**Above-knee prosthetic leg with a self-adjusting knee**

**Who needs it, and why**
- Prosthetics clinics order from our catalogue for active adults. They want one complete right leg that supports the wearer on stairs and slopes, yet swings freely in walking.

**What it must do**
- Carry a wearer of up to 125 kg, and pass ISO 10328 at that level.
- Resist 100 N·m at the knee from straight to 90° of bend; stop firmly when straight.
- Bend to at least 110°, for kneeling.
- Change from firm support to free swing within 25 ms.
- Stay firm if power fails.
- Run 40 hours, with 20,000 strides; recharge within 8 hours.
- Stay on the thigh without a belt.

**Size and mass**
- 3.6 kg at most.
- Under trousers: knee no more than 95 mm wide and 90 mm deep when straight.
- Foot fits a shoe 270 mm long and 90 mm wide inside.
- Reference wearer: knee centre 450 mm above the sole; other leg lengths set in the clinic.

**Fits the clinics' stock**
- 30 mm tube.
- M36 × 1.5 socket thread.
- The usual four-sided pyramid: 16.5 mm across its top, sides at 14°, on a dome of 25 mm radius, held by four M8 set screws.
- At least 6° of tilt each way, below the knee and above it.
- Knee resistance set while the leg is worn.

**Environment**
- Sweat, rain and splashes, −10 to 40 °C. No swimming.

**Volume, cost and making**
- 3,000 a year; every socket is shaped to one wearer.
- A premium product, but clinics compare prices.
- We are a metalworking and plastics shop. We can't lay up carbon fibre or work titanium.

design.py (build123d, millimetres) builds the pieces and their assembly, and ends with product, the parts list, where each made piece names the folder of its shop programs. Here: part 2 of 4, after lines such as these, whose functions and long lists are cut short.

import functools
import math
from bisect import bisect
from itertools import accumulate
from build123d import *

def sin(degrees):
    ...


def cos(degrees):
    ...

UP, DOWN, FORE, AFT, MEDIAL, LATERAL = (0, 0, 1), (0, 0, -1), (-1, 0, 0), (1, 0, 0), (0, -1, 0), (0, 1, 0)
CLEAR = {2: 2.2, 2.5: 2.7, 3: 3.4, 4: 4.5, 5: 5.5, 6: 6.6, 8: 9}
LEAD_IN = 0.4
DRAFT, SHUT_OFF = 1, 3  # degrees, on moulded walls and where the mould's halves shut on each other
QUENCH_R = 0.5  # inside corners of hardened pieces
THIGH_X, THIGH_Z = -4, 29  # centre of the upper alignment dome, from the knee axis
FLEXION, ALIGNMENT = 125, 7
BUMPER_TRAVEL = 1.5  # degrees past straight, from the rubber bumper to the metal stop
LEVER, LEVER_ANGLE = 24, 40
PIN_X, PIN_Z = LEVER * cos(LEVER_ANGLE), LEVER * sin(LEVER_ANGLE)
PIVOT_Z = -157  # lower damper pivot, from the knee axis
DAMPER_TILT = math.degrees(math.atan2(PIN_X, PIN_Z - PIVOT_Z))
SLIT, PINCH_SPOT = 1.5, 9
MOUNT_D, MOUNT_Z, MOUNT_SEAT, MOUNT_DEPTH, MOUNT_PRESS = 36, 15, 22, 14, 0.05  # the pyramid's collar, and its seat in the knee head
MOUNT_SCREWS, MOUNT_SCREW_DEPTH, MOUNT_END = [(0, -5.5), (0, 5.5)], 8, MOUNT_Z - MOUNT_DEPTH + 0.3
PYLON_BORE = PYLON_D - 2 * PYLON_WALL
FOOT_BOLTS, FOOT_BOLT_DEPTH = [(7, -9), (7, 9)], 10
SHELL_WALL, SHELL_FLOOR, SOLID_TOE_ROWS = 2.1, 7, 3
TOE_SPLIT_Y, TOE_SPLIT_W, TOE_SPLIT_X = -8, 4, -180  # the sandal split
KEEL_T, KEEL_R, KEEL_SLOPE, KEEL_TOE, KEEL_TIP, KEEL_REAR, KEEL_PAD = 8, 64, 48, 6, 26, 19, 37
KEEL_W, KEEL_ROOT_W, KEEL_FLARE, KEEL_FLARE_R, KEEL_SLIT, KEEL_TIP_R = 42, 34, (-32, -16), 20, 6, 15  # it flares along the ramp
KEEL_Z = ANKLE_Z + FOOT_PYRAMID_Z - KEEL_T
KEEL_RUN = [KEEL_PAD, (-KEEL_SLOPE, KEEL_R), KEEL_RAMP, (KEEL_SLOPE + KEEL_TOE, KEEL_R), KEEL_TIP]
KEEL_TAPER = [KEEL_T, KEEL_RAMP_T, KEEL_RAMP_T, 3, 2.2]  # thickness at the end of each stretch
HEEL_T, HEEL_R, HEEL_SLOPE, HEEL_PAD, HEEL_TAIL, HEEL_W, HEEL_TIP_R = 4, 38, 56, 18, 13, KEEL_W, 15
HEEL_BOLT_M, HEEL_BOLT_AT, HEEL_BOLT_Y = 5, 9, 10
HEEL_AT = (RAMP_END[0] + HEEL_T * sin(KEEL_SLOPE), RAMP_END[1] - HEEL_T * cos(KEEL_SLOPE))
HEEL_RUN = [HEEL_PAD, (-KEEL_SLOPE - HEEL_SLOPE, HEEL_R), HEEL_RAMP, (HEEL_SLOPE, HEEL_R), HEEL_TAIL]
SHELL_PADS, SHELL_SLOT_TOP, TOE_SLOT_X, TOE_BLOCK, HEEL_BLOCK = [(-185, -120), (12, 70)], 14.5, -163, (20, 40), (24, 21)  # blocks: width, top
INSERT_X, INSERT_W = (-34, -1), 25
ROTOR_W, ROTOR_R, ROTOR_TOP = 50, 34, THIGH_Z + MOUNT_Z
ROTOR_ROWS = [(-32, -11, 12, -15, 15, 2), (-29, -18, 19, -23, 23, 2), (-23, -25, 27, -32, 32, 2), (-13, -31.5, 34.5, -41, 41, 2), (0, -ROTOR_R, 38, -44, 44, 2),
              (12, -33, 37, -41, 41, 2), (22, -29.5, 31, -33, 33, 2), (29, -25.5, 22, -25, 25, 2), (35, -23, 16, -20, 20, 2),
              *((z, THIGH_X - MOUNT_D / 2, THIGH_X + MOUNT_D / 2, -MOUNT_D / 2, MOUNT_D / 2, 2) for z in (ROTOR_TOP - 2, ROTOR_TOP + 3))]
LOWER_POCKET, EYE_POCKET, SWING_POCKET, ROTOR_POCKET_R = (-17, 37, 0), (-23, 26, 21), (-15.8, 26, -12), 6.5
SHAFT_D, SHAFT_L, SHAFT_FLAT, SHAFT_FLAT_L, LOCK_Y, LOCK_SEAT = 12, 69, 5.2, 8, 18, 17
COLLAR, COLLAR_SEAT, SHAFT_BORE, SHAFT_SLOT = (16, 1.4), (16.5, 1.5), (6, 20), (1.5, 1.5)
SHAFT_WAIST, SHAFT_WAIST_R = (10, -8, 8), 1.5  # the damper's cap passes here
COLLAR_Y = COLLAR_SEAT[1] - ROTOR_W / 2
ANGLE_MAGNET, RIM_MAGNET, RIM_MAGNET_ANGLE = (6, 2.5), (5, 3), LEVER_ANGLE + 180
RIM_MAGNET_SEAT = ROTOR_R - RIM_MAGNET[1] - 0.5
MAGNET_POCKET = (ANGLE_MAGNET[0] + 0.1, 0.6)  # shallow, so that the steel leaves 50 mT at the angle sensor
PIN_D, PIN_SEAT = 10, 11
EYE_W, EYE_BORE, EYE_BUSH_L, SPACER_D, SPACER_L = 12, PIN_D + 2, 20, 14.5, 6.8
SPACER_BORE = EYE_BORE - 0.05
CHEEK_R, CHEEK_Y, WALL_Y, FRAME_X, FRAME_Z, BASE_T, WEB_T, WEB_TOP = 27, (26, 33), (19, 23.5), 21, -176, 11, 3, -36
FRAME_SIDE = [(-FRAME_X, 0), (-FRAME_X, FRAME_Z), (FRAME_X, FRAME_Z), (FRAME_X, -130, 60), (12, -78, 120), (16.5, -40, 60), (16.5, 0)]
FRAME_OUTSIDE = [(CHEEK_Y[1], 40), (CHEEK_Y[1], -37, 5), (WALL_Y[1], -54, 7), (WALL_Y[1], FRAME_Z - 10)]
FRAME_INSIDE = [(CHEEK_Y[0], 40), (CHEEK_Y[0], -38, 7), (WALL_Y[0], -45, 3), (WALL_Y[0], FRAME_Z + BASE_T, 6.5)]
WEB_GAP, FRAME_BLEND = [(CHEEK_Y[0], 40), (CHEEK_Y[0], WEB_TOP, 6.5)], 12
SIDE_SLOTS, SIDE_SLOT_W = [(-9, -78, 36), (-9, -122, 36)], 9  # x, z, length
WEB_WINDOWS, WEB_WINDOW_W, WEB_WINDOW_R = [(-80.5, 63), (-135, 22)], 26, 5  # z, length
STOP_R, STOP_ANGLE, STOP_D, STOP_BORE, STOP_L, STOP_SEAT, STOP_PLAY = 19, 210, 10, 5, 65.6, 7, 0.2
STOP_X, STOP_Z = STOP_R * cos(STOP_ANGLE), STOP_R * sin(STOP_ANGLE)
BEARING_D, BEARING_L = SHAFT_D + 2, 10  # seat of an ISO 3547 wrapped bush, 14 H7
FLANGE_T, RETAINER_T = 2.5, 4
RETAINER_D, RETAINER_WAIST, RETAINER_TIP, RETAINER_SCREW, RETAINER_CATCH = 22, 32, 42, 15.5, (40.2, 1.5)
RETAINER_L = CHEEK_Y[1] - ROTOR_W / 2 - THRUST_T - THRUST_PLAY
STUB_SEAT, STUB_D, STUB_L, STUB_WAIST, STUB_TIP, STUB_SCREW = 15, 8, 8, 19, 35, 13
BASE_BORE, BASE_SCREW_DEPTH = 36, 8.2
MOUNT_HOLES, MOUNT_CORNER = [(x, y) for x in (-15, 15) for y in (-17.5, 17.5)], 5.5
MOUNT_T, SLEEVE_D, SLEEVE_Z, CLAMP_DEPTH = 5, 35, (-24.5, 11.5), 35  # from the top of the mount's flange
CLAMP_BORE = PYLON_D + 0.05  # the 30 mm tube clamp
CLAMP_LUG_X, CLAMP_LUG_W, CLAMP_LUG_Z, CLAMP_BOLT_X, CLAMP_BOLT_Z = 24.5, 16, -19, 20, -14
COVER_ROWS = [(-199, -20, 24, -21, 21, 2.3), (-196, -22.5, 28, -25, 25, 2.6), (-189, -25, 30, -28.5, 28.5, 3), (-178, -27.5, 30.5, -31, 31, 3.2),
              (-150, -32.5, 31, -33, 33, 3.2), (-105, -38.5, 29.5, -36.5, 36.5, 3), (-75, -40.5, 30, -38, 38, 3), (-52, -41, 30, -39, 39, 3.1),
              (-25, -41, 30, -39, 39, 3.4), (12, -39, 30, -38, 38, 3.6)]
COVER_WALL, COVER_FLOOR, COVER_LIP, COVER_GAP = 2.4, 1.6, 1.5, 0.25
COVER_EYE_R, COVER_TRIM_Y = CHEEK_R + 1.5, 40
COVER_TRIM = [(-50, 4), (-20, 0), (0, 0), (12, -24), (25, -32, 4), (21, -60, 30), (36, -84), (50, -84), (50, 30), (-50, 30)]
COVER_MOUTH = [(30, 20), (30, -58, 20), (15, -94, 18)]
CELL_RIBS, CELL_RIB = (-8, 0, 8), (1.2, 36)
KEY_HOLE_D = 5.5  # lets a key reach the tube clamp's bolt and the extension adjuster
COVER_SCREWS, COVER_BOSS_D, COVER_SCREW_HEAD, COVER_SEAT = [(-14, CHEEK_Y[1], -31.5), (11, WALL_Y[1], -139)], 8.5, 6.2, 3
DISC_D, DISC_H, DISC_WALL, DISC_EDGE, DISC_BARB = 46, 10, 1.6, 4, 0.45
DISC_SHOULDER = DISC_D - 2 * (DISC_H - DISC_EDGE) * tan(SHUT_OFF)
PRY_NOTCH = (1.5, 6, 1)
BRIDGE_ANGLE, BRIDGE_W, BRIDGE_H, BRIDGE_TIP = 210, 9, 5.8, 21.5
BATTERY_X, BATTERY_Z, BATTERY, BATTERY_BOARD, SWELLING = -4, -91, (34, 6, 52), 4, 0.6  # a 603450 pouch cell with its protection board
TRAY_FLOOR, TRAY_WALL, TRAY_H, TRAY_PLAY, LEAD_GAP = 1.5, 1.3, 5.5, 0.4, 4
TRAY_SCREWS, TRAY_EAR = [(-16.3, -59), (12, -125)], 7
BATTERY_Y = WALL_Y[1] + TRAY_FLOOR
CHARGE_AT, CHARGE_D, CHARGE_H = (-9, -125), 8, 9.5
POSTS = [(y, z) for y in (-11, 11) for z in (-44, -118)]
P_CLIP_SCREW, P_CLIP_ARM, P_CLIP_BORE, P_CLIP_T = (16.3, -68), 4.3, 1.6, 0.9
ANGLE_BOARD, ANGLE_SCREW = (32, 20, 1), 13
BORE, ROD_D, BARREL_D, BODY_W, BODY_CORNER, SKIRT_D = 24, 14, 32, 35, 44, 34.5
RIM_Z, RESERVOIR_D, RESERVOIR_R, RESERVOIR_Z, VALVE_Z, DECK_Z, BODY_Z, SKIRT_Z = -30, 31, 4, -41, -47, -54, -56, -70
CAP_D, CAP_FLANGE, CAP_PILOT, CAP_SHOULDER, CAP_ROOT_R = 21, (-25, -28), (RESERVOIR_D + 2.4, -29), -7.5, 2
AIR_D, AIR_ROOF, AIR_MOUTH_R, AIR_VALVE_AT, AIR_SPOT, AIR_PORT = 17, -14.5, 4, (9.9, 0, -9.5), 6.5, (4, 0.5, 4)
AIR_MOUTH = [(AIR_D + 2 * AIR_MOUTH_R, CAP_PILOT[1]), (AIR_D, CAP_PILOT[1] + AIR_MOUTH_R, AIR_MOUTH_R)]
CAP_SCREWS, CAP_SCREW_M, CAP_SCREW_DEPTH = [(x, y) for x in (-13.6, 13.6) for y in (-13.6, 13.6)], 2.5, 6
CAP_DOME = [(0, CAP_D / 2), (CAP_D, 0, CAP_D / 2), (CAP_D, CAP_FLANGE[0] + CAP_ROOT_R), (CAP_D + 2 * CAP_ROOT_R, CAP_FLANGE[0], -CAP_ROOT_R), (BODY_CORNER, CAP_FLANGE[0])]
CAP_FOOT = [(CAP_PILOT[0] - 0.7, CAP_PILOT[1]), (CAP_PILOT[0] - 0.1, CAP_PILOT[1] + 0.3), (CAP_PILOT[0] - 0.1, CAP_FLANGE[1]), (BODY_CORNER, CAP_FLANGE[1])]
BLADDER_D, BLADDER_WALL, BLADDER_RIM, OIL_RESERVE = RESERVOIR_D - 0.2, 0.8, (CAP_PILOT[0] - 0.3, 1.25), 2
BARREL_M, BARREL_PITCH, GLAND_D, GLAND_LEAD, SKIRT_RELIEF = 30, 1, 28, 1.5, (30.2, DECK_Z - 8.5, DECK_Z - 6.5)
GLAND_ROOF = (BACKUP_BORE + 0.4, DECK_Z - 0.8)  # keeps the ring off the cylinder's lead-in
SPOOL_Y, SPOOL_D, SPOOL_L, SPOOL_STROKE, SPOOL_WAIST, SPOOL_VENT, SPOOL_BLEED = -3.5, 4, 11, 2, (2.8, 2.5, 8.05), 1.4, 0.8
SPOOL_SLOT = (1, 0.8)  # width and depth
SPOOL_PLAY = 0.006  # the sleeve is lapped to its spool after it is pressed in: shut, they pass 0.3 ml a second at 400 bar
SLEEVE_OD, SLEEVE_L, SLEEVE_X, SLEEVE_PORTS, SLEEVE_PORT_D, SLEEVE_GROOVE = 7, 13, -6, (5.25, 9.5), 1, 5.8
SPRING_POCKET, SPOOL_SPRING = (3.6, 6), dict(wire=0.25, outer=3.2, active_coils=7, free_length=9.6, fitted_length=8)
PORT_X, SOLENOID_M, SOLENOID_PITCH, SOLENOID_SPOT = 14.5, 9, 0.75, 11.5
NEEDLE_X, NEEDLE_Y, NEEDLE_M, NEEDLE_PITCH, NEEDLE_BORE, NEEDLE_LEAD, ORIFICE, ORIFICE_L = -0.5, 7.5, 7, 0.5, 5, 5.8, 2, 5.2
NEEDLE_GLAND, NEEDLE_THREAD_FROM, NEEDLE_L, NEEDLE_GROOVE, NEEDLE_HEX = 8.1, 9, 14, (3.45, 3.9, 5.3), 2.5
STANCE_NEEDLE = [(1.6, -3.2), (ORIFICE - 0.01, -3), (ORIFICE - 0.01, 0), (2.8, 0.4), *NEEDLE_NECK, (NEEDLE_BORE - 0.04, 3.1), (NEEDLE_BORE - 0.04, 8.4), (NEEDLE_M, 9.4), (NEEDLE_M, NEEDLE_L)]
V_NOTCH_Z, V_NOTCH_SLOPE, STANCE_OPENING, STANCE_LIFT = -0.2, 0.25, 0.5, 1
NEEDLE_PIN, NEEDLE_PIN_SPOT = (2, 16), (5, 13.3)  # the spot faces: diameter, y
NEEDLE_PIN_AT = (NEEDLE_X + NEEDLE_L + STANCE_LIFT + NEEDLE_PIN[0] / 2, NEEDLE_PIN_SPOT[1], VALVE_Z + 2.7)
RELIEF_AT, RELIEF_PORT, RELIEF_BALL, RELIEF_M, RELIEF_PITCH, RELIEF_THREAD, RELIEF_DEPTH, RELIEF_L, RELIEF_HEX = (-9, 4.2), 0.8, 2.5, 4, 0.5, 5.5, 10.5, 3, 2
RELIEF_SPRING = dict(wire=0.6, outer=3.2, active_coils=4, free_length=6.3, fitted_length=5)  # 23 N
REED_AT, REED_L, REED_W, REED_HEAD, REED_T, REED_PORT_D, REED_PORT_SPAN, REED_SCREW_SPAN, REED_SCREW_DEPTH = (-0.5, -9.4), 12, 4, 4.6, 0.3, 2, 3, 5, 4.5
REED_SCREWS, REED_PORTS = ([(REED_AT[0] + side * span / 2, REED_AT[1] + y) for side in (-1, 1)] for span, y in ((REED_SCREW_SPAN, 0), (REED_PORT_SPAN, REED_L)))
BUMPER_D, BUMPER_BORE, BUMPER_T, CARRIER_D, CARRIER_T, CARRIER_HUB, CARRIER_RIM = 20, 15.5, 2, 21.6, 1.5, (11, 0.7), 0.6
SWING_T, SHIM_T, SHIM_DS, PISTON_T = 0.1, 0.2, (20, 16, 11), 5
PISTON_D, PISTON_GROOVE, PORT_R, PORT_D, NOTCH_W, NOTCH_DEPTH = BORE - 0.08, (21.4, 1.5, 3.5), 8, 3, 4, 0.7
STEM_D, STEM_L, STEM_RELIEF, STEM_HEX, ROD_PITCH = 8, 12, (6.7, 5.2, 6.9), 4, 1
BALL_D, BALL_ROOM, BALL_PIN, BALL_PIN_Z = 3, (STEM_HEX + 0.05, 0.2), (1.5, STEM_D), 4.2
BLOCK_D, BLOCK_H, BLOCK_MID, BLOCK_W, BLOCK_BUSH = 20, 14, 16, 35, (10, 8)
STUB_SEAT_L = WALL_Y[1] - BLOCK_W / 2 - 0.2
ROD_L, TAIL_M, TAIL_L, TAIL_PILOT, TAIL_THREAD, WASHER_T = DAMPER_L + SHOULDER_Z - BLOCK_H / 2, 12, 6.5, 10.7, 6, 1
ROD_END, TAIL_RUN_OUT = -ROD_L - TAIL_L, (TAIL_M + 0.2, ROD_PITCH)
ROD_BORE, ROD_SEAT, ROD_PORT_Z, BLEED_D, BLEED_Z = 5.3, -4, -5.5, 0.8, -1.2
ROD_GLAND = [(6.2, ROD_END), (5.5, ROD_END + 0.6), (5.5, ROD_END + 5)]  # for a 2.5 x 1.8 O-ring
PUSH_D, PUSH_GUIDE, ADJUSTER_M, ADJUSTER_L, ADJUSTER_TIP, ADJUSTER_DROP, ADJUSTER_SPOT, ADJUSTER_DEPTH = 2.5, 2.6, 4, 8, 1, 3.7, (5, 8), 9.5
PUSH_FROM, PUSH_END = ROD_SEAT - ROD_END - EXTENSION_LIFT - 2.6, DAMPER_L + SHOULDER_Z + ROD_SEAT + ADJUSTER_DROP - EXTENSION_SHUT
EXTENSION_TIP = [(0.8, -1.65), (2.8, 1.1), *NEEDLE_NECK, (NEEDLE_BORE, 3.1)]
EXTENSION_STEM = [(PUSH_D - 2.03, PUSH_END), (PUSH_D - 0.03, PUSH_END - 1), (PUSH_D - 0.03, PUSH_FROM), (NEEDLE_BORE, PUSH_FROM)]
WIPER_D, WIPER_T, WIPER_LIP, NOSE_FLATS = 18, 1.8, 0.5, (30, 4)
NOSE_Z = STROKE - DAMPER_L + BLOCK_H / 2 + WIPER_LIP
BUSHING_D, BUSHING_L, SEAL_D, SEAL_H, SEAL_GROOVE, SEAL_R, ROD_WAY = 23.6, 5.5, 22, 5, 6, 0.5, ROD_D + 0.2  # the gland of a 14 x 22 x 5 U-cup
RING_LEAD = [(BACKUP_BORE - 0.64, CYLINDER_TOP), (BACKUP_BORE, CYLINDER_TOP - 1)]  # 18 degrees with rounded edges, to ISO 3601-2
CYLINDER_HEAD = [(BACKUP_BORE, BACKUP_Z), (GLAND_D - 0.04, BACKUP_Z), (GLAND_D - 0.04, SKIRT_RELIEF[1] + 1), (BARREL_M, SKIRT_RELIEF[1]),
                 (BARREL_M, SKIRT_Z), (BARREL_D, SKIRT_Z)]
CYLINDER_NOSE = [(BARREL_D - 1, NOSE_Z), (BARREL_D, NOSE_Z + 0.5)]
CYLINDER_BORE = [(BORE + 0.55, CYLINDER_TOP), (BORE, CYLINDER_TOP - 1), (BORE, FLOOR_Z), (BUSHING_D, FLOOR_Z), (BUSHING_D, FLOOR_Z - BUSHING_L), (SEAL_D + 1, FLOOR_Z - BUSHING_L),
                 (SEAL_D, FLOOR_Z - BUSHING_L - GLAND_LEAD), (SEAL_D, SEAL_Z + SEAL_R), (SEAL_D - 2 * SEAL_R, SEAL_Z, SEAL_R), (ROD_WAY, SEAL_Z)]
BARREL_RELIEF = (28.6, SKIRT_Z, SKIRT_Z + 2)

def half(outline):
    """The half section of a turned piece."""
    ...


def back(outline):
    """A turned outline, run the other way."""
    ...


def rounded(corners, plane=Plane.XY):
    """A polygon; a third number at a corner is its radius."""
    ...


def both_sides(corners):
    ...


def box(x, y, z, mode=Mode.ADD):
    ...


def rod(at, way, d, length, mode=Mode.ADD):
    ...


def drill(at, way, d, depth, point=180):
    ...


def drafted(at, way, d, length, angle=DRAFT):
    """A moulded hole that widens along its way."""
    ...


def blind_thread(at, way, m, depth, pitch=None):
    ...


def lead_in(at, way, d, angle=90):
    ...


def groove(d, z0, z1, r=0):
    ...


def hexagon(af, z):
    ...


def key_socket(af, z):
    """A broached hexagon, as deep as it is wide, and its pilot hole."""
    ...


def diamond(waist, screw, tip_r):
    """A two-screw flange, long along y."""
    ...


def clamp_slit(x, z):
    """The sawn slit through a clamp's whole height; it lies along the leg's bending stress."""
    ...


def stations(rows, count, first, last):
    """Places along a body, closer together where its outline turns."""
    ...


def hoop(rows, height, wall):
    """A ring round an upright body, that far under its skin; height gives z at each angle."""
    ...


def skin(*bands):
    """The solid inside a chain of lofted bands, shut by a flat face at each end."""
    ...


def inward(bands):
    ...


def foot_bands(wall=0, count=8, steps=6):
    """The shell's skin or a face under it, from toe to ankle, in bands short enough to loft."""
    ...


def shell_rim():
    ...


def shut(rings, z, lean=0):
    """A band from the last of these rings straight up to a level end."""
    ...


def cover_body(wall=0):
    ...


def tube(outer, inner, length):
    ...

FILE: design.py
# ================================================================ foot
def spring_side(run, t, taper=None):
    """The edge of a leaf spring that starts at the origin along +x, as a face in the xz plane."""
    at, heading, under, over, ends = Vector(), 0, [], [], taper or [t] * len(run)
    for step, first, last in zip(run, [t, *ends], ends):
        normal = Vector(-sin(heading), 0, cos(heading))
        if isinstance(step, tuple):
            angle, r = step
            reach = r + t if angle > 0 else -r
            normals = [Vector(-sin(heading + angle * k), 0, cos(heading + angle * k)) for k in (0, 0.5, 1)]
            points = [at + (normal - n) * reach for n in normals]
            under.append(Edge.make_three_point_arc(*points))
            over.append(Edge.make_three_point_arc(*(p + n * h for p, n, h in zip(points, normals, (first, (first + last) / 2, last)))))
            at, heading = points[-1], heading + angle
        else:
            end = at + Vector(cos(heading), 0, sin(heading)) * step
            under.append(Edge.make_line(at, end))
            over.append(Edge.make_line(at + normal * first, end + normal * last))
            at = end
    return Face(Wire([*under, *over, Edge.make_line(under[0] @ 0, over[0] @ 0), Edge.make_line(under[-1] @ 1, over[-1] @ 1)])), Location(at, (0, -heading, 0))


def round_tip(tip, width, r):
    """Rounds the two corners at a spring's end."""
    with BuildSketch(Plane(tip)) as corners:
        Rectangle(2 * r, width + 2)
        with Locations((-width, 0)):
            RectangleRounded(2 * width, width, r, mode=Mode.SUBTRACT)
    extrude(corners.sketch, 12, both=True, mode=Mode.SUBTRACT)


KEEL_PLACE = Location((KEEL_REAR, 0, KEEL_Z), (0, 0, 180))
HEEL_PLACE = Location((HEEL_AT[0], 0, HEEL_AT[1]), (0, -KEEL_SLOPE, 0))


def keel_waist(side):
    """What is cut from one edge behind the flare; x runs along the ramp from its lower end."""
    root, wide = side * KEEL_ROOT_W / 2, side * KEEL_W / 2
    return [(-200, root), (KEEL_FLARE[0], root, KEEL_FLARE_R), (KEEL_FLARE[1], wide), (KEEL_FLARE[1], 2 * wide), (-200, 2 * wide)]


def make_keel():
    """2.5 times the wearer's weight on its toe bends it 22 mm, at 1330 MPa."""
    side, tip = spring_side(KEEL_RUN, KEEL_T, KEEL_TAPER)
    ramp = Plane(spring_side(KEEL_RUN[:3], KEEL_T)[1])
    with BuildPart() as keel:
        extrude(side, KEEL_W / 2, both=True)
        round_tip(tip, KEEL_W, KEEL_TIP_R)
        for edge in (-1, 1):
            extrude(rounded(keel_waist(edge), ramp), 70, both=True, mode=Mode.SUBTRACT)
        for x, y in FOOT_BOLTS:
            drill((KEEL_REAR - x, y, 0), UP, CLEAR[8], KEEL_T)
        with BuildSketch(ramp):
            with Locations((-HEEL_BOLT_AT, -HEEL_BOLT_Y), (-HEEL_BOLT_AT, HEEL_BOLT_Y)):
                Circle(CLEAR[HEEL_BOLT_M] / 2)
        extrude(amount=KEEL_T, mode=Mode.SUBTRACT)
        with BuildSketch(ramp):
            SlotCenterPoint((50, 0), (KEEL_SLIT, 0), KEEL_SLIT)
        extrude(amount=70, both=True, mode=Mode.SUBTRACT)
    return keel.part


def make_heel_spring():
    side, tip = spring_side(HEEL_RUN, HEEL_T)
    with BuildPart() as spring:
        extrude(side, HEEL_W / 2, both=True)
        round_tip(tip, HEEL_W, HEEL_TIP_R)
        for y in (-HEEL_BOLT_Y, HEEL_BOLT_Y):
            drill((HEEL_BOLT_AT, y, 0), UP, CLEAR[HEEL_BOLT_M], HEEL_T)
    return spring.part


def make_heel_insert():
    """Carries the heel's load from the heel spring up to the keel, which lifts off it at toe-off; lies flat, with the foot's height along y."""
    springs = [Plane.XZ.to_local_coords(place * spring_side(run, t)[0]) for place, run, t in ((KEEL_PLACE, KEEL_RUN, KEEL_T), (HEEL_PLACE, HEEL_RUN, HEEL_T))]
    with BuildSketch() as gaps:
        with Locations((INSERT_X[0], 0)):
            Rectangle(INSERT_X[1] - INSERT_X[0], KEEL_Z + 1, align=Align.MIN)
        add(springs, mode=Mode.SUBTRACT)
    with BuildPart() as insert:
        extrude(gaps.faces().sort_by(Axis.Y)[1], INSERT_W, dir=UP)
    return insert.part


def shell_lands():
    """The two pads that the springs stand on. Toe and heel each have a snug slot for the end of their spring, and a solid block above it."""
    keel, heel = spring_side(KEEL_RUN, KEEL_T, KEEL_TAPER), spring_side(HEEL_RUN, HEEL_T)
    tail = (HEEL_PLACE * heel[1]).position.X - HEEL_TAIL
    with BuildPart() as lands:
        for pad, slot, (width, top) in zip(SHELL_PADS, [(SHELL_PADS[0][0], TOE_SLOT_X), (tail, SHELL_PADS[1][1])], (TOE_BLOCK, HEEL_BLOCK)):
            box(pad, (-50, 50), (0, SHELL_FLOOR))
            box(slot, (-50, 50), (0, SHELL_SLOT_TOP))
            box(slot, (-width / 2, width / 2), (0, top))
        extrude(KEEL_PLACE * keel[0], KEEL_W / 2, both=True, mode=Mode.SUBTRACT)
        with BuildSketch(Plane.XY.offset(SHELL_FLOOR)):
            with Locations((tail + HEEL_TAIL - HEEL_W, 0)):
                RectangleRounded(2 * HEEL_W, HEEL_W, HEEL_TIP_R)
        extrude(amount=HEEL_T, mode=Mode.SUBTRACT)
    return lands.part


def toe_split():
    with BuildPart() as gap:
        with BuildSketch():
            SlotCenterPoint((TOE_SPLIT_X - 20, TOE_SPLIT_Y), (TOE_SPLIT_X - TOE_SPLIT_W / 2, TOE_SPLIT_Y), TOE_SPLIT_W)
        extrude(amount=40)
    return gap.part


def make_foot_shell():
    mid_wall = foot_bands(SHELL_WALL / 2)
    within = skin(*mid_wall, shut(mid_wall[-1], 120))
    with BuildPart() as shell:
        add(skin(*foot_bands(), shell_rim(), *inward(foot_bands(SHELL_WALL))))
        add(shell_lands() & within)
        add(toe_split(), mode=Mode.SUBTRACT)
    return shell.part


# ================================================================ knee structure
def rotor_pocket(front, width, floor, plane=Plane.XY):
    return rounded([(front, -width / 2, ROTOR_POCKET_R), (55, -width / 2), (55, width / 2), (front, width / 2, ROTOR_POCKET_R)], plane.offset(floor))


def rotor_body():
    return Solid.make_loft([hoop(ROTOR_ROWS, lambda a: z, 0) for z in stations(ROTOR_ROWS, 22, ROTOR_ROWS[0][0], ROTOR_ROWS[-1][0])])


RIM_WAY, LOCK_WAY = (Vector(cos(angle), 0, sin(angle)) for angle in (RIM_MAGNET_ANGLE, LEVER_ANGLE + 90))
LEVER_PLANE = Plane((PIN_X, 0, PIN_Z), x_dir=-LOCK_WAY, z_dir=-RIM_WAY)


def stop_track():
    """The stop pin meets its ends at full flexion, and just past straight."""
    spare = math.degrees(STOP_PLAY / STOP_R)
    with BuildSketch(Plane.XZ) as track:
        with BuildLine(mode=Mode.PRIVATE):
            path = CenterArc((0, 0), STOP_R, STOP_ANGLE - BUMPER_TRAVEL + spare, FLEXION + BUMPER_TRAVEL - 2 * spare)
        SlotArc(path, STOP_D + 2 * STOP_PLAY)
    return track.sketch


def make_knee_head():
    with BuildPart() as rotor:
        add(rotor_body())
        box((-50, 50), (-ROTOR_W / 2, ROTOR_W / 2), (-50, ROTOR_TOP), Mode.INTERSECT)
        for pocket in (LOWER_POCKET, EYE_POCKET):
            extrude(rotor_pocket(*pocket), 70, dir=DOWN, mode=Mode.SUBTRACT)
        extrude(rotor_pocket(*SWING_POCKET, LEVER_PLANE), 70, dir=LEVER_PLANE.z_dir, mode=Mode.SUBTRACT)
        extrude(stop_track(), ROTOR_W, both=True, mode=Mode.SUBTRACT)
        drill((0, -ROTOR_W / 2, 0), LATERAL, SHAFT_D, ROTOR_W)
        drill((PIN_X, -ROTOR_W / 2, PIN_Z), LATERAL, PIN_D, ROTOR_W)
        drill((0, -ROTOR_W / 2, 0), LATERAL, *COLLAR_SEAT)
        lead_in((0, COLLAR_Y, 0), LATERAL, SHAFT_D + 2 * QUENCH_R)
        for side in (-1, 1):
            lead_in((PIN_X, side * ROTOR_W / 2, PIN_Z), (0, -side, 0), PIN_D + 2 * LEAD_IN)
        drill((THIGH_X, 0, ROTOR_TOP), DOWN, MOUNT_SEAT, MOUNT_DEPTH)
        lead_in((THIGH_X, 0, ROTOR_TOP), DOWN, MOUNT_SEAT + 3 * QUENCH_R)
        for x, y in MOUNT_SCREWS:
            drill((THIGH_X + x, y, ROTOR_TOP), DOWN, CLEAR[5], ROTOR_TOP - EYE_POCKET[2])
        drill(LOCK_WAY * LOCK_SEAT + (0, LOCK_Y, 0), LOCK_WAY, CLEAR[6], ROTOR_R)
        drill((0, LOCK_Y, 0), LOCK_WAY, 5, LOCK_SEAT)
        drill(RIM_WAY * RIM_MAGNET_SEAT, RIM_WAY, RIM_MAGNET[0] + 0.1, 2 * RIM_MAGNET[1])
    return rotor.part


def frame_side():
    with BuildSketch(Plane.XZ) as side:
        add(rounded(FRAME_SIDE))
        Circle(CHEEK_R)
        fillet(side.vertices().filter_by(lambda v: abs(math.hypot(v.X, v.Y) - CHEEK_R) < 0.01 and v.Y < -1), FRAME_BLEND)
    return side.sketch


def side_slots():
    with BuildSketch(Plane.XZ) as slots:
        for x, z, length in SIDE_SLOTS:
            with Locations((x, z)):
                SlotOverall(length, SIDE_SLOT_W, rotation=90)
    return slots.sketch


def web_windows():
    with BuildSketch(Plane.YZ) as windows:
        for z, length in WEB_WINDOWS:
            with Locations((0, z)):
                RectangleRounded(WEB_WINDOW_W, length, WEB_WINDOW_R)
    return windows.sketch


def base_outline():
    with BuildSketch() as outline:
        RectangleRounded(2 * FRAME_X, 2 * WALL_Y[1], MOUNT_CORNER)
    return outline.sketch


def make_frame():
    with BuildPart() as frame:
        extrude(frame_side(), CHEEK_Y[1], both=True)
        extrude(rounded(both_sides(FRAME_OUTSIDE), Plane.YZ), 40, both=True, mode=Mode.INTERSECT)
        extrude(rounded(both_sides(FRAME_INSIDE), Plane.YZ.offset(WEB_T - FRAME_X)), 60, dir=AFT, mode=Mode.SUBTRACT)
        extrude(rounded(both_sides(WEB_GAP), Plane.YZ), 40, both=True, mode=Mode.SUBTRACT)
        with BuildSketch(Plane.XY.offset(FRAME_Z)):
            Rectangle(4 * FRAME_X, 4 * FRAME_X)
            add(base_outline(), mode=Mode.SUBTRACT)
        extrude(amount=BASE_T, mode=Mode.SUBTRACT)
        extrude(side_slots(), 40, both=True, mode=Mode.SUBTRACT)
        extrude(web_windows(), 40, dir=FORE, mode=Mode.SUBTRACT)
        for x, z, d in ((0, 0, RETAINER_D), (0, RETAINER_SCREW, 4), (0, -RETAINER_SCREW, 4), (0, PIVOT_Z, STUB_SEAT), (STUB_SCREW, PIVOT_Z, 4), (-STUB_SCREW, PIVOT_Z, 4)):
            drill((x, -40, z), LATERAL, d, 80)
        drill((STOP_X, -40, STOP_Z), LATERAL, STOP_D, 80)
        for side in (-1, 1):
            lead_in((STOP_X, side * CHEEK_Y[1], STOP_Z), (0, -side, 0), STOP_D + 2 * LEAD_IN)
            lead_in((0, side * WALL_Y[1], PIVOT_Z), (0, -side, 0), STUB_SEAT + 2 * QUENCH_R)
        for x, _, z in COVER_SCREWS:
            drill((x, -40, z), LATERAL, 3, 80)
        for x, z in TRAY_SCREWS:
            drill((x, 0, z), LATERAL, 3, 40)
        for y, z in [*POSTS, P_CLIP_SCREW]:
            drill((-FRAME_X, y, z), AFT, 2.5, WEB_T)
        drill((0, 0, FRAME_Z), UP, BASE_BORE, PIVOT_Z - FRAME_Z + 1)
        for x, y in MOUNT_HOLES:
            blind_thread((x, y, FRAME_Z), UP, 5, BASE_SCREW_DEPTH)
    return frame.part


def pressed_pin(d, length, seat):
    """Its lower end is a press fit in a reamed hole, through which the rest slides."""
    end = length / 2
    return [(d - 1, end), (d - 0.02, end - 0.8), (d - 0.02, seat - end + 0.5), (d + 0.03, seat - end), (d + 0.03, 0.3 - end), (d - 0.6, -end)]


STOP_PIN, PIN = pressed_pin(STOP_D, STOP_L, STOP_SEAT), pressed_pin(PIN_D, ROTOR_W, PIN_SEAT)


def make_stop_pin():
    """Runs through the knee head from cheek to cheek; the retainers' flanges cover its ends."""
    with BuildPart() as pin:
        revolve(half([(STOP_BORE, STOP_L / 2), *STOP_PIN, (STOP_BORE, -STOP_L / 2)]), Axis.Z)
    return pin.part


RETAINER = [(RETAINER_D - 1, -RETAINER_L), (RETAINER_D - 0.03, 0.5 - RETAINER_L), (RETAINER_D - 0.03, 0), (RETAINER_CATCH[0], 0), RETAINER_CATCH,
            (RETAINER_TIP, RETAINER_CATCH[1]), (RETAINER_TIP, RETAINER_T)]
RETAINER_BORE = [(BEARING_D + 0.6, -RETAINER_L), (BEARING_D, 0.5 - RETAINER_L), (BEARING_D, RETAINER_T)]


def retainer_outline():
    return diamond(RETAINER_WAIST, RETAINER_SCREW, 9)


def make_pivot_retainer():
    """Carries a dry knee bush; the pivot disc snaps behind its two tips."""
    with BuildPart() as retainer:
        revolve(half([*RETAINER, *back(RETAINER_BORE)]), Axis.Z)
        extrude(retainer_outline(), 20, both=True, mode=Mode.INTERSECT)
        for side in (-1, 1):
            drill((0, side * RETAINER_SCREW, 0), UP, CLEAR[4], RETAINER_T)
            drill((side * ANGLE_SCREW, 0, 0), UP, 2, RETAINER_T)
    return retainer.part


def filleted(d, z):
    """A journal that runs up into a shoulder."""
    return [(d, z - QUENCH_R), (d + 2 * QUENCH_R, z, QUENCH_R)]


STUB = [(STUB_D - 1, -STUB_SEAT_L - STUB_L), (STUB_D - 0.04, 0.8 - STUB_SEAT_L - STUB_L), *filleted(STUB_D - 0.04, -STUB_SEAT_L), (STUB_SEAT - 1, -STUB_SEAT_L),
        (STUB_SEAT - 0.03, 0.5 - STUB_SEAT_L), *filleted(STUB_SEAT - 0.03, 0)]


def stub_outline():
    return diamond(STUB_WAIST, STUB_SCREW, STUB_TIP / 2 - STUB_SCREW)


def make_lower_pivot_pin():
    with BuildPart() as pin:
        extrude(stub_outline(), FLANGE_T, dir=UP)
        revolve(half([(0, STUB[0][1]), *STUB, (0, 0)]), Axis.Z)
        for side in (-1, 1):
            drill((0, side * STUB_SCREW, 0), UP, CLEAR[4], FLANGE_T)
    return pin.part


JOURNAL = SHAFT_D - 0.03
SHAFT_LATERAL = [(SHAFT_D - 1, SHAFT_L / 2), (JOURNAL, SHAFT_L / 2 - 0.8), (JOURNAL, COLLAR_Y + QUENCH_R), (JOURNAL + 2 * QUENCH_R, COLLAR_Y, -QUENCH_R), (COLLAR[0], COLLAR_Y)]
SHAFT_MEDIAL = [(SHAFT_D - 1, -SHAFT_L / 2), (JOURNAL, 0.8 - SHAFT_L / 2), *filleted(JOURNAL, COLLAR_Y - COLLAR[1]), (COLLAR[0], COLLAR_Y - COLLAR[1])]


def make_knee_shaft():
    """Its collar seats in the knee head and sets the magnet's gap; the screwdriver slot lies parallel to the flat."""
    with BuildPart() as shaft:
        revolve(half([(0, SHAFT_L / 2), *SHAFT_LATERAL, *back(SHAFT_MEDIAL), (0, -SHAFT_L / 2)]), Axis.Z)
        drill((0, 0, SHAFT_L / 2), DOWN, *MAGNET_POCKET)
        fillet(shaft.edges(Select.LAST).filter_by(GeomType.CIRCLE).sort_by(Axis.Z)[0], QUENCH_R)
        box((-SHAFT_D, SHAFT_D), (-SHAFT_D, -SHAFT_FLAT), (LOCK_Y - SHAFT_FLAT_L / 2, LOCK_Y + SHAFT_FLAT_L / 2), Mode.SUBTRACT)
        fillet(shaft.edges(Select.LAST).filter_by(Axis.X), QUENCH_R)
        groove(*SHAFT_WAIST, SHAFT_WAIST_R)
        drill((0, 0, -SHAFT_L / 2), UP, *SHAFT_BORE, 140)
        with BuildSketch(Plane.YZ):
            with Locations((0, -SHAFT_L / 2)):
                SlotOverall(2 * SHAFT_SLOT[1], SHAFT_SLOT[0], rotation=90)
        extrude(amount=SHAFT_D, both=True, mode=Mode.SUBTRACT)
    return shaft.part


def make_damper_pin():
    """Pressed in flush; the cheeks cover its ends."""
    with BuildPart() as pin:
        revolve(half([(0, ROTOR_W / 2), *PIN, (0, -ROTOR_W / 2)]), Axis.Z)
    return pin.part


def make_eye_spacer():
    """Pressed onto an end of the eye's bush."""
    return tube(SPACER_D, SPACER_BORE, SPACER_L)


def flange_outline():
    x, y = (v + MOUNT_CORNER for v in MOUNT_HOLES[-1])
    side = [(-x, y, MOUNT_CORNER), (x - 1, y, MOUNT_CORNER), (CLAMP_LUG_X, CLAMP_LUG_W / 2)]
    return rounded([*((c[0], -c[1], *c[2:]) for c in side), *side[::-1]])


def clamp_outline():
    with BuildSketch() as outline:
        Circle(SLEEVE_D / 2)
        with Locations((CLAMP_LUG_X / 2, 0)):
            RectangleRounded(CLAMP_LUG_X, CLAMP_LUG_W, 1)
        fillet(outline.vertices().filter_by(lambda v: abs(math.hypot(v.X, v.Y) - SLEEVE_D / 2) < 0.01), 5.5)
    return outline.sketch


CLAMP_BOLT = (CLAMP_BOLT_X, CLAMP_LUG_W / 2, CLAMP_BOLT_Z)


def make_lower_mount():
    with BuildPart() as mount:
        extrude(flange_outline(), MOUNT_T, dir=DOWN)
        rod((0, 0, SLEEVE_Z[0]), UP, SLEEVE_D, SLEEVE_Z[1] - SLEEVE_Z[0])
        extrude(clamp_outline(), -CLAMP_LUG_Z, dir=DOWN)
        drill((0, 0, SLEEVE_Z[0]), UP, CLAMP_BORE, CLAMP_DEPTH)
        chamfer(mount.edges().group_by(Axis.Z)[0].sort_by(SortBy.LENGTH)[0], 0.5)
        drill((0, 0, SLEEVE_Z[1]), DOWN, PYLON_BORE, 5)
        for x, y in MOUNT_HOLES:
            drill((x, y, 0), DOWN, CLEAR[5], MOUNT_T)
        clamp_slit((0, CLAMP_LUG_X), SLEEVE_Z)
        drill(CLAMP_BOLT, LATERAL, PINCH_SPOT, 12)
        drill(CLAMP_BOLT, MEDIAL, CLEAR[5], CLAMP_LUG_W / 2)
        drill(CLAMP_BOLT, MEDIAL, 5, CLAMP_LUG_W + 3)
    return mount.part


# ================================================================ damper
def square_off():
    """The four flats of cap and valve body, which also take the spanner."""
    box((-BODY_W / 2, BODY_W / 2), (-BODY_W / 2, BODY_W / 2), (SKIRT_Z, CAP_D), Mode.INTERSECT)


def make_top_cap():
    with BuildPart() as cap:
        revolve(half([*CAP_DOME, *back(CAP_FOOT), *AIR_MOUTH, (0, AIR_MOUTH[-1][1])]), Axis.Z)
        square_off()
        drill((0, 0, CAP_PILOT[1]), UP, AIR_D, AIR_ROOF - CAP_PILOT[1], 140)
        for y in ((EYE_W / 2, CAP_D), (-CAP_D, -EYE_W / 2)):
            box((-CAP_D, CAP_D), y, (CAP_SHOULDER, CAP_D), Mode.SUBTRACT)
        drill((0, -EYE_W, 0), LATERAL, EYE_BORE, 2 * EYE_W)
        for x, y in CAP_SCREWS:
            drill((x, y, CAP_FLANGE[0]), DOWN, CLEAR[CAP_SCREW_M], 5)
        drill(AIR_VALVE_AT, AFT, AIR_SPOT, 2)
        blind_thread(AIR_VALVE_AT, FORE, AIR_PORT[0], AIR_PORT[2], AIR_PORT[1])
        drill(AIR_VALVE_AT, FORE, ORIFICE, AIR_VALVE_AT[0] + 1, 140)
        drill((0, 0, AIR_ROOF), UP, ORIFICE, AIR_VALVE_AT[2] - AIR_ROOF, 140)
    return cap.part


def make_bladder():
    inner, outer, floor, top, r = BLADDER_D - 2 * BLADDER_WALL, BLADDER_D, RESERVOIR_Z + OIL_RESERVE, RIM_Z + BLADDER_RIM[1], RESERVOIR_R
    with BuildPart() as bladder:
        revolve(half([(0, floor), (outer - 2 * r, floor), (outer, floor + r, -r), (outer, RIM_Z), (BLADDER_RIM[0], RIM_Z), (BLADDER_RIM[0], top), (inner, top),
                      (inner, floor + r), (outer - 2 * r, floor + BLADDER_WALL, r - BLADDER_WALL), (0, floor + BLADDER_WALL)]), Axis.Z)
    return bladder.part

BODY_TOP = [(CAP_PILOT[0], CAP_FLANGE[1]), (CAP_PILOT[0], RIM_Z), (RESERVOIR_D, RIM_Z), (RESERVOIR_D, RESERVOIR_Z + RESERVOIR_R), (RESERVOIR_D - 2 * RESERVOIR_R, RESERVOIR_Z, RESERVOIR_R)]
BODY_SIDE = [(SKIRT_D, SKIRT_Z), (SKIRT_D, BODY_Z), (BODY_CORNER, BODY_Z)]
# Oil ways between the cross bores and the reservoir above or the main chamber below: x, y, diameter
WAYS_UP = [(SLEEVE_X + SLEEVE_PORTS[0], SPOOL_Y, 2.5), (NEEDLE_X + 1.5, NEEDLE_Y, 2)]
WAYS_DOWN = [(SLEEVE_X + SLEEVE_PORTS[1], SPOOL_Y, 2.5), (NEEDLE_X - ORIFICE_L + 1, NEEDLE_Y, 1.8)]
GLAND = [(BARREL_M - BARREL_PITCH, SKIRT_RELIEF[2]), (GLAND_D, SKIRT_RELIEF[2] + GLAND_LEAD), (GLAND_D, GLAND_ROOF[1]), GLAND_ROOF, (GLAND_ROOF[0], DECK_Z)]
SOLENOID_THREAD, SOLENOID_CORE = 4.8, 6
SLEEVE_DEPTH = PORT_X + SLEEVE_X + SLEEVE_L


def make_valve_body():
    relief_d, relief_low, relief_high = SKIRT_RELIEF
    skirt = [(BARREL_M, SKIRT_Z), (BARREL_M, relief_low), (relief_d, relief_low), (relief_d, relief_high), *GLAND, (0, DECK_Z)]
    spool, needle, seat = (-PORT_X, SPOOL_Y, VALVE_Z), (BODY_W / 2, NEEDLE_Y, VALVE_Z), BODY_W / 2 - NEEDLE_X
    with BuildPart() as body:
        revolve(half([(0, RESERVOIR_Z), *back(BODY_TOP), (BODY_CORNER, CAP_FLANGE[1]), *back(BODY_SIDE), *skirt]), Axis.Z)
        square_off()
        drill(spool, FORE, SOLENOID_SPOT, 5)
        drill(spool, AFT, SOLENOID_M, SOLENOID_THREAD)
        drill(spool, AFT, SOLENOID_M - SOLENOID_PITCH, SOLENOID_CORE, 140)
        drill(spool, AFT, SLEEVE_OD, SLEEVE_DEPTH)
        drill(spool, AFT, SPRING_POCKET[0], SLEEVE_DEPTH + SPRING_POCKET[1])
        drill(needle, FORE, NEEDLE_M, seat - NEEDLE_THREAD_FROM)
        drill(needle, FORE, NEEDLE_M - NEEDLE_PITCH, seat - NEEDLE_GLAND)
        lead_in((NEEDLE_X + NEEDLE_GLAND, NEEDLE_Y, VALVE_Z), FORE, NEEDLE_LEAD, 60)
        drill(needle, FORE, NEEDLE_BORE, seat)
        drill(needle, FORE, ORIFICE, seat + ORIFICE_L, 140)
        drill(NEEDLE_PIN_AT, MEDIAL, NEEDLE_PIN[0], BODY_W)
        for side in (-1, 1):
            drill((NEEDLE_PIN_AT[0], side * NEEDLE_PIN_AT[1], NEEDLE_PIN_AT[2]), (0, side, 0), NEEDLE_PIN_SPOT[0], BODY_W / 2)
        drill((*RELIEF_AT, RESERVOIR_Z), DOWN, RELIEF_M - RELIEF_PITCH, RELIEF_DEPTH, 140)
        drill((*RELIEF_AT, RESERVOIR_Z - RELIEF_THREAD), UP, RELIEF_M, RELIEF_DEPTH)
        for x, y, d in WAYS_UP:
            drill((x, y, RESERVOIR_Z), DOWN, d, RESERVOIR_Z - VALVE_Z)
        for x, y, d in WAYS_DOWN:
            drill((x, y, DECK_Z), UP, d, VALVE_Z - DECK_Z)
        drill((*RELIEF_AT, DECK_Z), UP, RELIEF_PORT, RESERVOIR_Z - DECK_Z)
        for port, fixing in zip(REED_PORTS, REED_SCREWS):
            drill((*port, DECK_Z), UP, REED_PORT_D, RESERVOIR_Z - DECK_Z)
            blind_thread((*fixing, DECK_Z), UP, 2, REED_SCREW_DEPTH)
        for x, y in CAP_SCREWS:
            blind_thread((x, y, CAP_FLANGE[1]), DOWN, CAP_SCREW_M, CAP_SCREW_DEPTH)
    return body.part


SLEEVE = [(SLEEVE_OD - 0.6, SLEEVE_L), (SLEEVE_OD + 0.03, SLEEVE_L - 0.7), (SLEEVE_OD + 0.03, 0)]


def make_spool_sleeve():
    with BuildPart() as sleeve:
        revolve(half([*SLEEVE, (SPOOL_D, 0), (SPOOL_D, SLEEVE_L)]), Axis.Z)
        for z in SLEEVE_PORTS:
            groove(SLEEVE_GROOVE, z - 1, z + 1)
            drill((-SLEEVE_OD, 0, z), AFT, SLEEVE_PORT_D, 2 * SLEEVE_OD)
            drill((0, -SLEEVE_OD, z), LATERAL, SLEEVE_PORT_D, 2 * SLEEVE_OD)
    return sleeve.part


SPOOL = [(SPOOL_D - 0.2, SPOOL_L), (SPOOL_D - SPOOL_PLAY, SPOOL_L - 0.1), (SPOOL_D - SPOOL_PLAY, 0)]


def make_spool():
    """Its rear land shuts the bypass; the vent keeps both ends at reservoir pressure, and the slot leads it past the solenoid's pin."""
    with BuildPart() as spool:
        revolve(half([*SPOOL, (SPOOL_VENT, 0), (SPOOL_VENT, SPOOL_L)]), Axis.Z)
        groove(*SPOOL_WAIST)
        drill((0, 0, SLEEVE_PORTS[0]), AFT, SPOOL_BLEED, SPOOL_D)
        with BuildSketch(Plane.YZ):
            SlotOverall(2 * SPOOL_SLOT[1], SPOOL_SLOT[0], rotation=90)
        extrude(amount=SPOOL_D, both=True, mode=Mode.SUBTRACT)
    return spool.part


def coil(spring):
    return tube(spring["outer"], spring["outer"] - 2 * spring["wire"], spring["fitted_length"])


def make_spool_spring():
    return coil(SPOOL_SPRING)


def make_relief_spring():
    return coil(RELIEF_SPRING)


RELIEF_SCREW = [(RELIEF_M - 0.6, 0), (RELIEF_M, 0.3), (RELIEF_M, RELIEF_L)]


def make_relief_screw():
    """Set to 400 bar on the test rig and thread-locked; the oil leaves through its key socket."""
    with BuildPart() as plug:
        revolve(half([*RELIEF_SCREW, (RELIEF_HEX + 0.05, RELIEF_L), (RELIEF_HEX + 0.05, 0)]), Axis.Z)
        extrude(hexagon(RELIEF_HEX, 0), RELIEF_L, mode=Mode.SUBTRACT)
    return plug.part


V_NOTCH = Plane((0, STANCE_NEEDLE[1][0] / 2, V_NOTCH_Z), x_dir=FORE, z_dir=(0, -V_NOTCH_SLOPE, -1))


def make_stance_needle():
    """Set from behind, through the covers' mouth. It is turned 0.3 mm over this length, and its rear end is faced at assembly, so that the stop pin allows a lift of 1 mm at most."""
    with BuildPart() as needle:
        revolve(half([(0, STANCE_NEEDLE[0][1]), *STANCE_NEEDLE, (0, NEEDLE_L)]), Axis.Z)
        groove(*NEEDLE_GROOVE)
        extrude(rounded([(0, 0), (1, 1), (-1, 1)], V_NOTCH), ORIFICE_L, dir=V_NOTCH.z_dir, mode=Mode.SUBTRACT)
        key_socket(NEEDLE_HEX, NEEDLE_L)
    return needle.part


def make_extension_needle():
    """Oil pressure holds it down on the cone of the adjuster in the end block, which is set from behind, through a hole in the covers."""
    with BuildPart() as needle:
        revolve(half([(0, EXTENSION_TIP[0][1]), *EXTENSION_TIP, *back(EXTENSION_STEM), (0, PUSH_END)]), Axis.Z)
    return needle.part


def make_reed_valve():
    """Two screws keep its head over the two return ports."""
    with BuildPart() as reed:
        with BuildSketch() as outline:
            Rectangle(REED_L, REED_W, align=(Align.MIN, Align.CENTER))
            SlotCenterToCenter(REED_SCREW_SPAN, REED_W, rotation=90)
            with Locations((REED_L, 0)):
                SlotCenterToCenter(REED_PORT_SPAN, REED_HEAD, rotation=90)
            fillet(outline.vertices().filter_by(lambda v: abs(abs(v.Y) - REED_W / 2) < 0.01), 0.4)
            with GridLocations(0, REED_SCREW_SPAN, 1, 2):
                Circle(CLEAR[2] / 2, mode=Mode.SUBTRACT)
        extrude(amount=REED_T)
    return reed.part


def make_cylinder():
    across, height = NOSE_FLATS
    with BuildPart() as cylinder:
        revolve(half([*RING_LEAD, *CYLINDER_HEAD, *back(CYLINDER_NOSE), (ROD_WAY, NOSE_Z), *back(CYLINDER_BORE)]), Axis.Z)
        groove(*BARREL_RELIEF)
        drill((0, 0, NOSE_Z), UP, WIPER_D, WIPER_T)
        for y in ((across / 2, BARREL_D), (-BARREL_D, -across / 2)):
            box((-BARREL_D, BARREL_D), y, (NOSE_Z, NOSE_Z + height), Mode.SUBTRACT)
    return cylinder.part


BUSHING = [(BUSHING_D - 0.2, 0), (BUSHING_D + 0.06, 0.6), (BUSHING_D + 0.06, BUSHING_L)]


def make_rod_bushing():
    with BuildPart() as bushing:
        revolve(half([*BUSHING, (ROD_D, BUSHING_L), (ROD_D, 0)]), Axis.Z)
    return bushing.part


WIPER_EDGE = (ROD_D - 0.2, -WIPER_LIP)


def make_wiper_ring():
    """Bonded into the cylinder's nose; its lip wipes the rod."""
    with BuildPart() as wiper:
        revolve(half([WIPER_EDGE, (ROD_D + 1, -WIPER_LIP), (ROD_D + 2, 0), (WIPER_D, 0), (WIPER_D, WIPER_T), (ROD_D + 0.8, WIPER_T)]), Axis.Z)
    return wiper.part


ROD_STEM = [(STEM_D - 1.4, STEM_L), (STEM_D, STEM_L - 0.7), (STEM_D, 0), (ROD_D - 0.04, 0)]
ROD_TAIL = [(TAIL_PILOT, ROD_END), (TAIL_PILOT, ROD_END + 0.7), (TAIL_M, ROD_END + 1.4), (TAIL_M, 0.6 - ROD_L), (ROD_D - 0.04, 2.6 - ROD_L)]  # the cone leads it into the U-cup


def make_piston_rod():
    """In extension oil enters its side ports and passes needle and check ball. Over the last 13 degrees the rod bushing covers the ports,
    and the bleed alone stays open: it cushions with 8 N m at 200 degrees a second, and lets the air spring push a slow knee home at 60."""
    with BuildPart() as piston_rod:
        revolve(half([(ORIFICE, STEM_L), *ROD_STEM, *back(ROD_TAIL), *ROD_GLAND, (ORIFICE, ROD_GLAND[-1][1])]), Axis.Z)
        groove(*STEM_RELIEF)
        drill((0, 0, ROD_END), UP, ROD_BORE, ROD_SEAT - ROD_END)
        drill((0, 0, STEM_L), DOWN, BALL_ROOM[0], STEM_L - BALL_ROOM[1], 140)
        extrude(hexagon(STEM_HEX, STEM_L), -STEM_HEX, mode=Mode.SUBTRACT)
        drill((-ROD_D, 0, ROD_PORT_Z), AFT, ORIFICE, 2 * ROD_D)
        drill((0, 0, BLEED_Z), AFT, BLEED_D, ROD_D)
        drill((-ROD_D, 0, BALL_PIN_Z), AFT, BALL_PIN[0] + 0.05, 2 * ROD_D)
    return piston_rod.part


def make_rod_washer():
    """Closes the needle's gland, and the rod bottoms on it. It is faced at assembly, within 0.5 either way, so that the bumper meets before the stop pin."""
    return tube(TAIL_PILOT, PUSH_D, WASHER_T)


STEM_HOLE = STEM_D + 0.1
PISTON = [(PISTON_D - 0.6, PISTON_T), (PISTON_D, PISTON_T - 0.3), (PISTON_D, 0)]


def piston_notches(first):
    """Three of the six ports are fed past the shims on each face."""
    with BuildSketch() as notches:
        with PolarLocations(PORT_R + 4, 3, first):
            SlotCenterToCenter(8, NOTCH_W)
    return notches.sketch


def make_piston():
    with BuildPart() as piston:
        revolve(half([*PISTON, (STEM_HOLE, 0), (STEM_HOLE, PISTON_T)]), Axis.Z)
        groove(*PISTON_GROOVE)
        with PolarLocations(PORT_R, 6):
            Hole(PORT_D / 2)
        extrude(piston_notches(0), NOTCH_DEPTH, mode=Mode.SUBTRACT)
        extrude(Pos(0, 0, PISTON_T) * piston_notches(60), -NOTCH_DEPTH, mode=Mode.SUBTRACT)
    return piston.part


def make_swing_shim():
    """Lifts in flexion: about 6 bar, or 4 N m, at 350 degrees a second."""
    return tube(SHIM_DS[0], STEM_HOLE + 0.1, SWING_T)


def make_valve_shim():
    """Lifts at about 22 bar, which limits the cushion at the end of a fast extension to 13 N m."""
    return tube(SHIM_DS[0], STEM_HOLE + 0.1, SHIM_T)


def make_backing_shim():
    return tube(SHIM_DS[1], STEM_HOLE + 0.1, SHIM_T)


def make_clamp_shim():
    return tube(SHIM_DS[2], STEM_HOLE + 0.1, SHIM_T)


CARRIER_H = CARRIER_T + CARRIER_HUB[1]
CARRIER_TOP = [(CARRIER_HUB[0], CARRIER_H), (CARRIER_HUB[0], CARRIER_T), (CARRIER_D, CARRIER_T)]
CARRIER_CUP = [(BUMPER_D + 0.2, -CARRIER_RIM), (BUMPER_D + 0.2, 0), (STEM_HOLE, 0)]


def make_bumper_carrier():
    with BuildPart() as carrier:
        revolve(half([(STEM_HOLE, CARRIER_H), *CARRIER_TOP, (CARRIER_D, -CARRIER_RIM), *CARRIER_CUP]), Axis.Z)
    return carrier.part


def make_extension_bumper():
    return tube(BUMPER_D, BUMPER_BORE, BUMPER_T)


BLOCK_ARM = [(BLOCK_H - 1, BLOCK_W / 2), (BLOCK_H - 0.2, BLOCK_W / 2 - 0.4), (BLOCK_H - 0.2, BLOCK_MID / 2 + 3), (BLOCK_D, BLOCK_MID / 2)]
BLOCK_BORE = BLOCK_BUSH[1] + 1
ROD_HOLE, ADJUSTER_HOLE = (0, BLOCK_H / 2, 0), (ADJUSTER_SPOT[1], -ADJUSTER_DROP, 0)


def make_end_block():
    """Lies along z; the rod screws in along y, and the extension adjuster along x."""
    with BuildPart() as block:
        revolve(half([(0, BLOCK_W / 2), *BLOCK_ARM, *((d, -z) for d, z in BLOCK_ARM[::-1]), (0, -BLOCK_W / 2)]), Axis.Z)
        box((-BLOCK_D, BLOCK_D), (BLOCK_H / 2, BLOCK_D), (-BLOCK_W, BLOCK_W), Mode.SUBTRACT)
        for side in (-1, 1):
            drill((0, 0, side * BLOCK_W / 2), (0, 0, -side), BLOCK_BUSH[0], BLOCK_BORE)
        for d, depth in (TAIL_RUN_OUT, (TAIL_M, TAIL_THREAD), (TAIL_M - ROD_PITCH, TAIL_L + WASHER_T), (PUSH_GUIDE, BLOCK_H / 2 + ADJUSTER_DROP)):
            drill(ROD_HOLE, (0, -1, 0), d, depth)
        drill(ADJUSTER_HOLE, AFT, *ADJUSTER_SPOT)
        blind_thread(ADJUSTER_HOLE, FORE, ADJUSTER_M, ADJUSTER_DEPTH)
    return block.part


# ================================================================ covers and electronics
BRIDGE_WAY = Vector(cos(BRIDGE_ANGLE), 0, sin(BRIDGE_ANGLE))


def seam_slab(y0, y1):
    return Solid.make_box(120, y1 - y0, 200, Plane((-60, y0, COVER_ROWS[2][0])))


def cover_floor(side, wall=0):
    """Gives the floor, or its inner face, its draft."""
    split(bisect_by=Plane((0, 0, COVER_ROWS[0][0] + wall + 0.1), z_dir=(0, -side * sin(SHUT_OFF), cos(SHUT_OFF))))


def cover_trim(side):
    """The opening for knee head and pivot disc. A bridge reaches across to the disc, and on the lateral side hides the angle sensor's lead."""
    with BuildPart() as trim:
        with BuildSketch(Plane.XZ.offset(-side * COVER_TRIM_Y)):
            add(rounded(COVER_TRIM))
            Circle(COVER_EYE_R)
            with PolarLocations(BRIDGE_TIP, 1, BRIDGE_ANGLE):
                Rectangle(COVER_EYE_R - BRIDGE_TIP + 1, BRIDGE_W, align=(Align.MIN, Align.CENTER), mode=Mode.SUBTRACT)
        extrude(amount=COVER_TRIM_Y + 2 * COVER_LIP, dir=(0, -side, 0))
        draft(trim.faces() - trim.faces().filter_by(Axis.Y), Plane((0, side * COVER_TRIM_Y, 0), z_dir=(0, side, 0)), DRAFT)
    return trim.part


def cover_room(side):
    """All that lies inside a cover, past its seam or in its openings; side is -1 for the medial one."""
    key_at, key_way = (0, 0, PIVOT_Z - ADJUSTER_DROP / cos(DAMPER_TILT)), (cos(DAMPER_TILT), 0, -sin(DAMPER_TILT))
    with BuildPart() as beyond:
        if side < 0:
            box((-80, 80), (0, 70), (-240, 50))
            add(seam_slab(-1, COVER_LIP) & cover_body((COVER_WALL + COVER_GAP) / 2), mode=Mode.SUBTRACT)
        else:
            box((-80, 80), (-70, COVER_GAP), (-240, 50))
            add(Pos(0, 0, -COVER_GAP) * seam_slab(-1, COVER_LIP + COVER_GAP) & cover_body((COVER_WALL - COVER_GAP) / 2))
    with BuildPart() as room:
        add(cover_body(COVER_WALL))
        cover_floor(side, COVER_FLOOR)
        for x, y, z in COVER_SCREWS:
            drafted((x, side * y, z), (0, side, 0), COVER_BOSS_D, 20)
        if side > 0:
            with BuildSketch(Plane((BATTERY_X, BATTERY_Y + BATTERY[1] + SWELLING, BATTERY_Z), x_dir=AFT, z_dir=LATERAL)):
                with Locations(*((x, 0) for x in CELL_RIBS)):
                    SlotOverall(CELL_RIB[1], CELL_RIB[0], rotation=90)
            extrude(amount=10, taper=-DRAFT, mode=Mode.SUBTRACT)
        add(beyond.part)
        add(cover_trim(side))
        extrude(rounded(both_sides(COVER_MOUTH), Plane.YZ), 50, dir=AFT)
        rod((0, 0, COVER_ROWS[0][0] - 1), UP, SLEEVE_D + 2 * COVER_GAP, 2 * COVER_WALL)
        with BuildSketch(Plane(key_at, x_dir=(0, -side, 0), z_dir=key_way)):
            SlotCenterPoint((COVER_LIP, 0), (0, 0), KEY_HOLE_D)
        extrude(amount=50)
    return room.part


def cover_outside(side):
    """The skin, with the seats of the screws; on the lateral side also the holes for charging plug and clamp key."""
    out = Vector(0, side, 0)
    with BuildPart() as outside:
        add(cover_body())
        cover_floor(side)
        for x, y, z in COVER_SCREWS:
            drill((x, side * y, z), out, CLEAR[3], 20)
            drafted((x, side * (y + COVER_SEAT), z), out, COVER_SCREW_HEAD, 20)
        if side > 0:
            drafted((CHARGE_AT[0], BATTERY_Y + TRAY_H, CHARGE_AT[1]), out, CHARGE_D + 2 * TRAY_PLAY, 20, SHUT_OFF)
            drafted((CLAMP_BOLT_X, SLEEVE_D / 2, FRAME_Z + CLAMP_BOLT[2]), out, KEY_HOLE_D, 20, SHUT_OFF)
    return outside.part


def cover(side):
    with BuildPart() as shell:
        add(cover_outside(side))
        add(cover_room(side), mode=Mode.SUBTRACT)
    return shell.part


def make_medial_cover():
    """Its inner lip reaches under the lateral cover along the front and rear seams."""
    return cover(-1)


def make_lateral_cover():
    """Its ribs keep the cell in the tray, and leave it room to swell."""
    return cover(1)


def disc_body():
    with BuildPart() as body:
        revolve(half([(0, 0), (DISC_D, 0), (DISC_SHOULDER, DISC_H - DISC_EDGE), (DISC_SHOULDER - 2 * DISC_EDGE, DISC_H, -DISC_EDGE), (0, DISC_H)]), Axis.Z)
    return body.part


def disc_room():
    barb, catch, roof = RETAINER_TIP - 2 * DISC_BARB, RETAINER_CATCH[1], DISC_H - DISC_WALL
    with BuildPart() as room:
        revolve(half([(0, 0), (RETAINER_TIP + 0.2, 0), (barb, 0.7), (barb, catch - 0.25), (DISC_D - 2 * DISC_WALL, catch + 0.22), (DISC_SHOULDER - 2 * DISC_WALL, DISC_H - DISC_EDGE),
                      (DISC_SHOULDER - 2 * DISC_EDGE, roof, DISC_WALL - DISC_EDGE), (0, roof)]), Axis.Z)
        with BuildSketch():
            Rectangle(DISC_D, BRIDGE_W + 2 * COVER_GAP, align=(Align.MIN, Align.CENTER))
        extrude(amount=BRIDGE_H, taper=DRAFT)
        for side in (-1, 1):  # on either cheek, one pry notch lies at the retainer's upper tip
            with PolarLocations(DISC_D / 2, 1, side * (BRIDGE_ANGLE - 90)):
                Box(*PRY_NOTCH, align=(Align.MAX, Align.CENTER, Align.MIN))
    return room.part


def make_pivot_disc():
    """Its notch takes the cover's bridge, which keeps it from turning."""
    with BuildPart() as disc:
        add(disc_body())
        add(disc_room(), mode=Mode.SUBTRACT)
    return disc.part
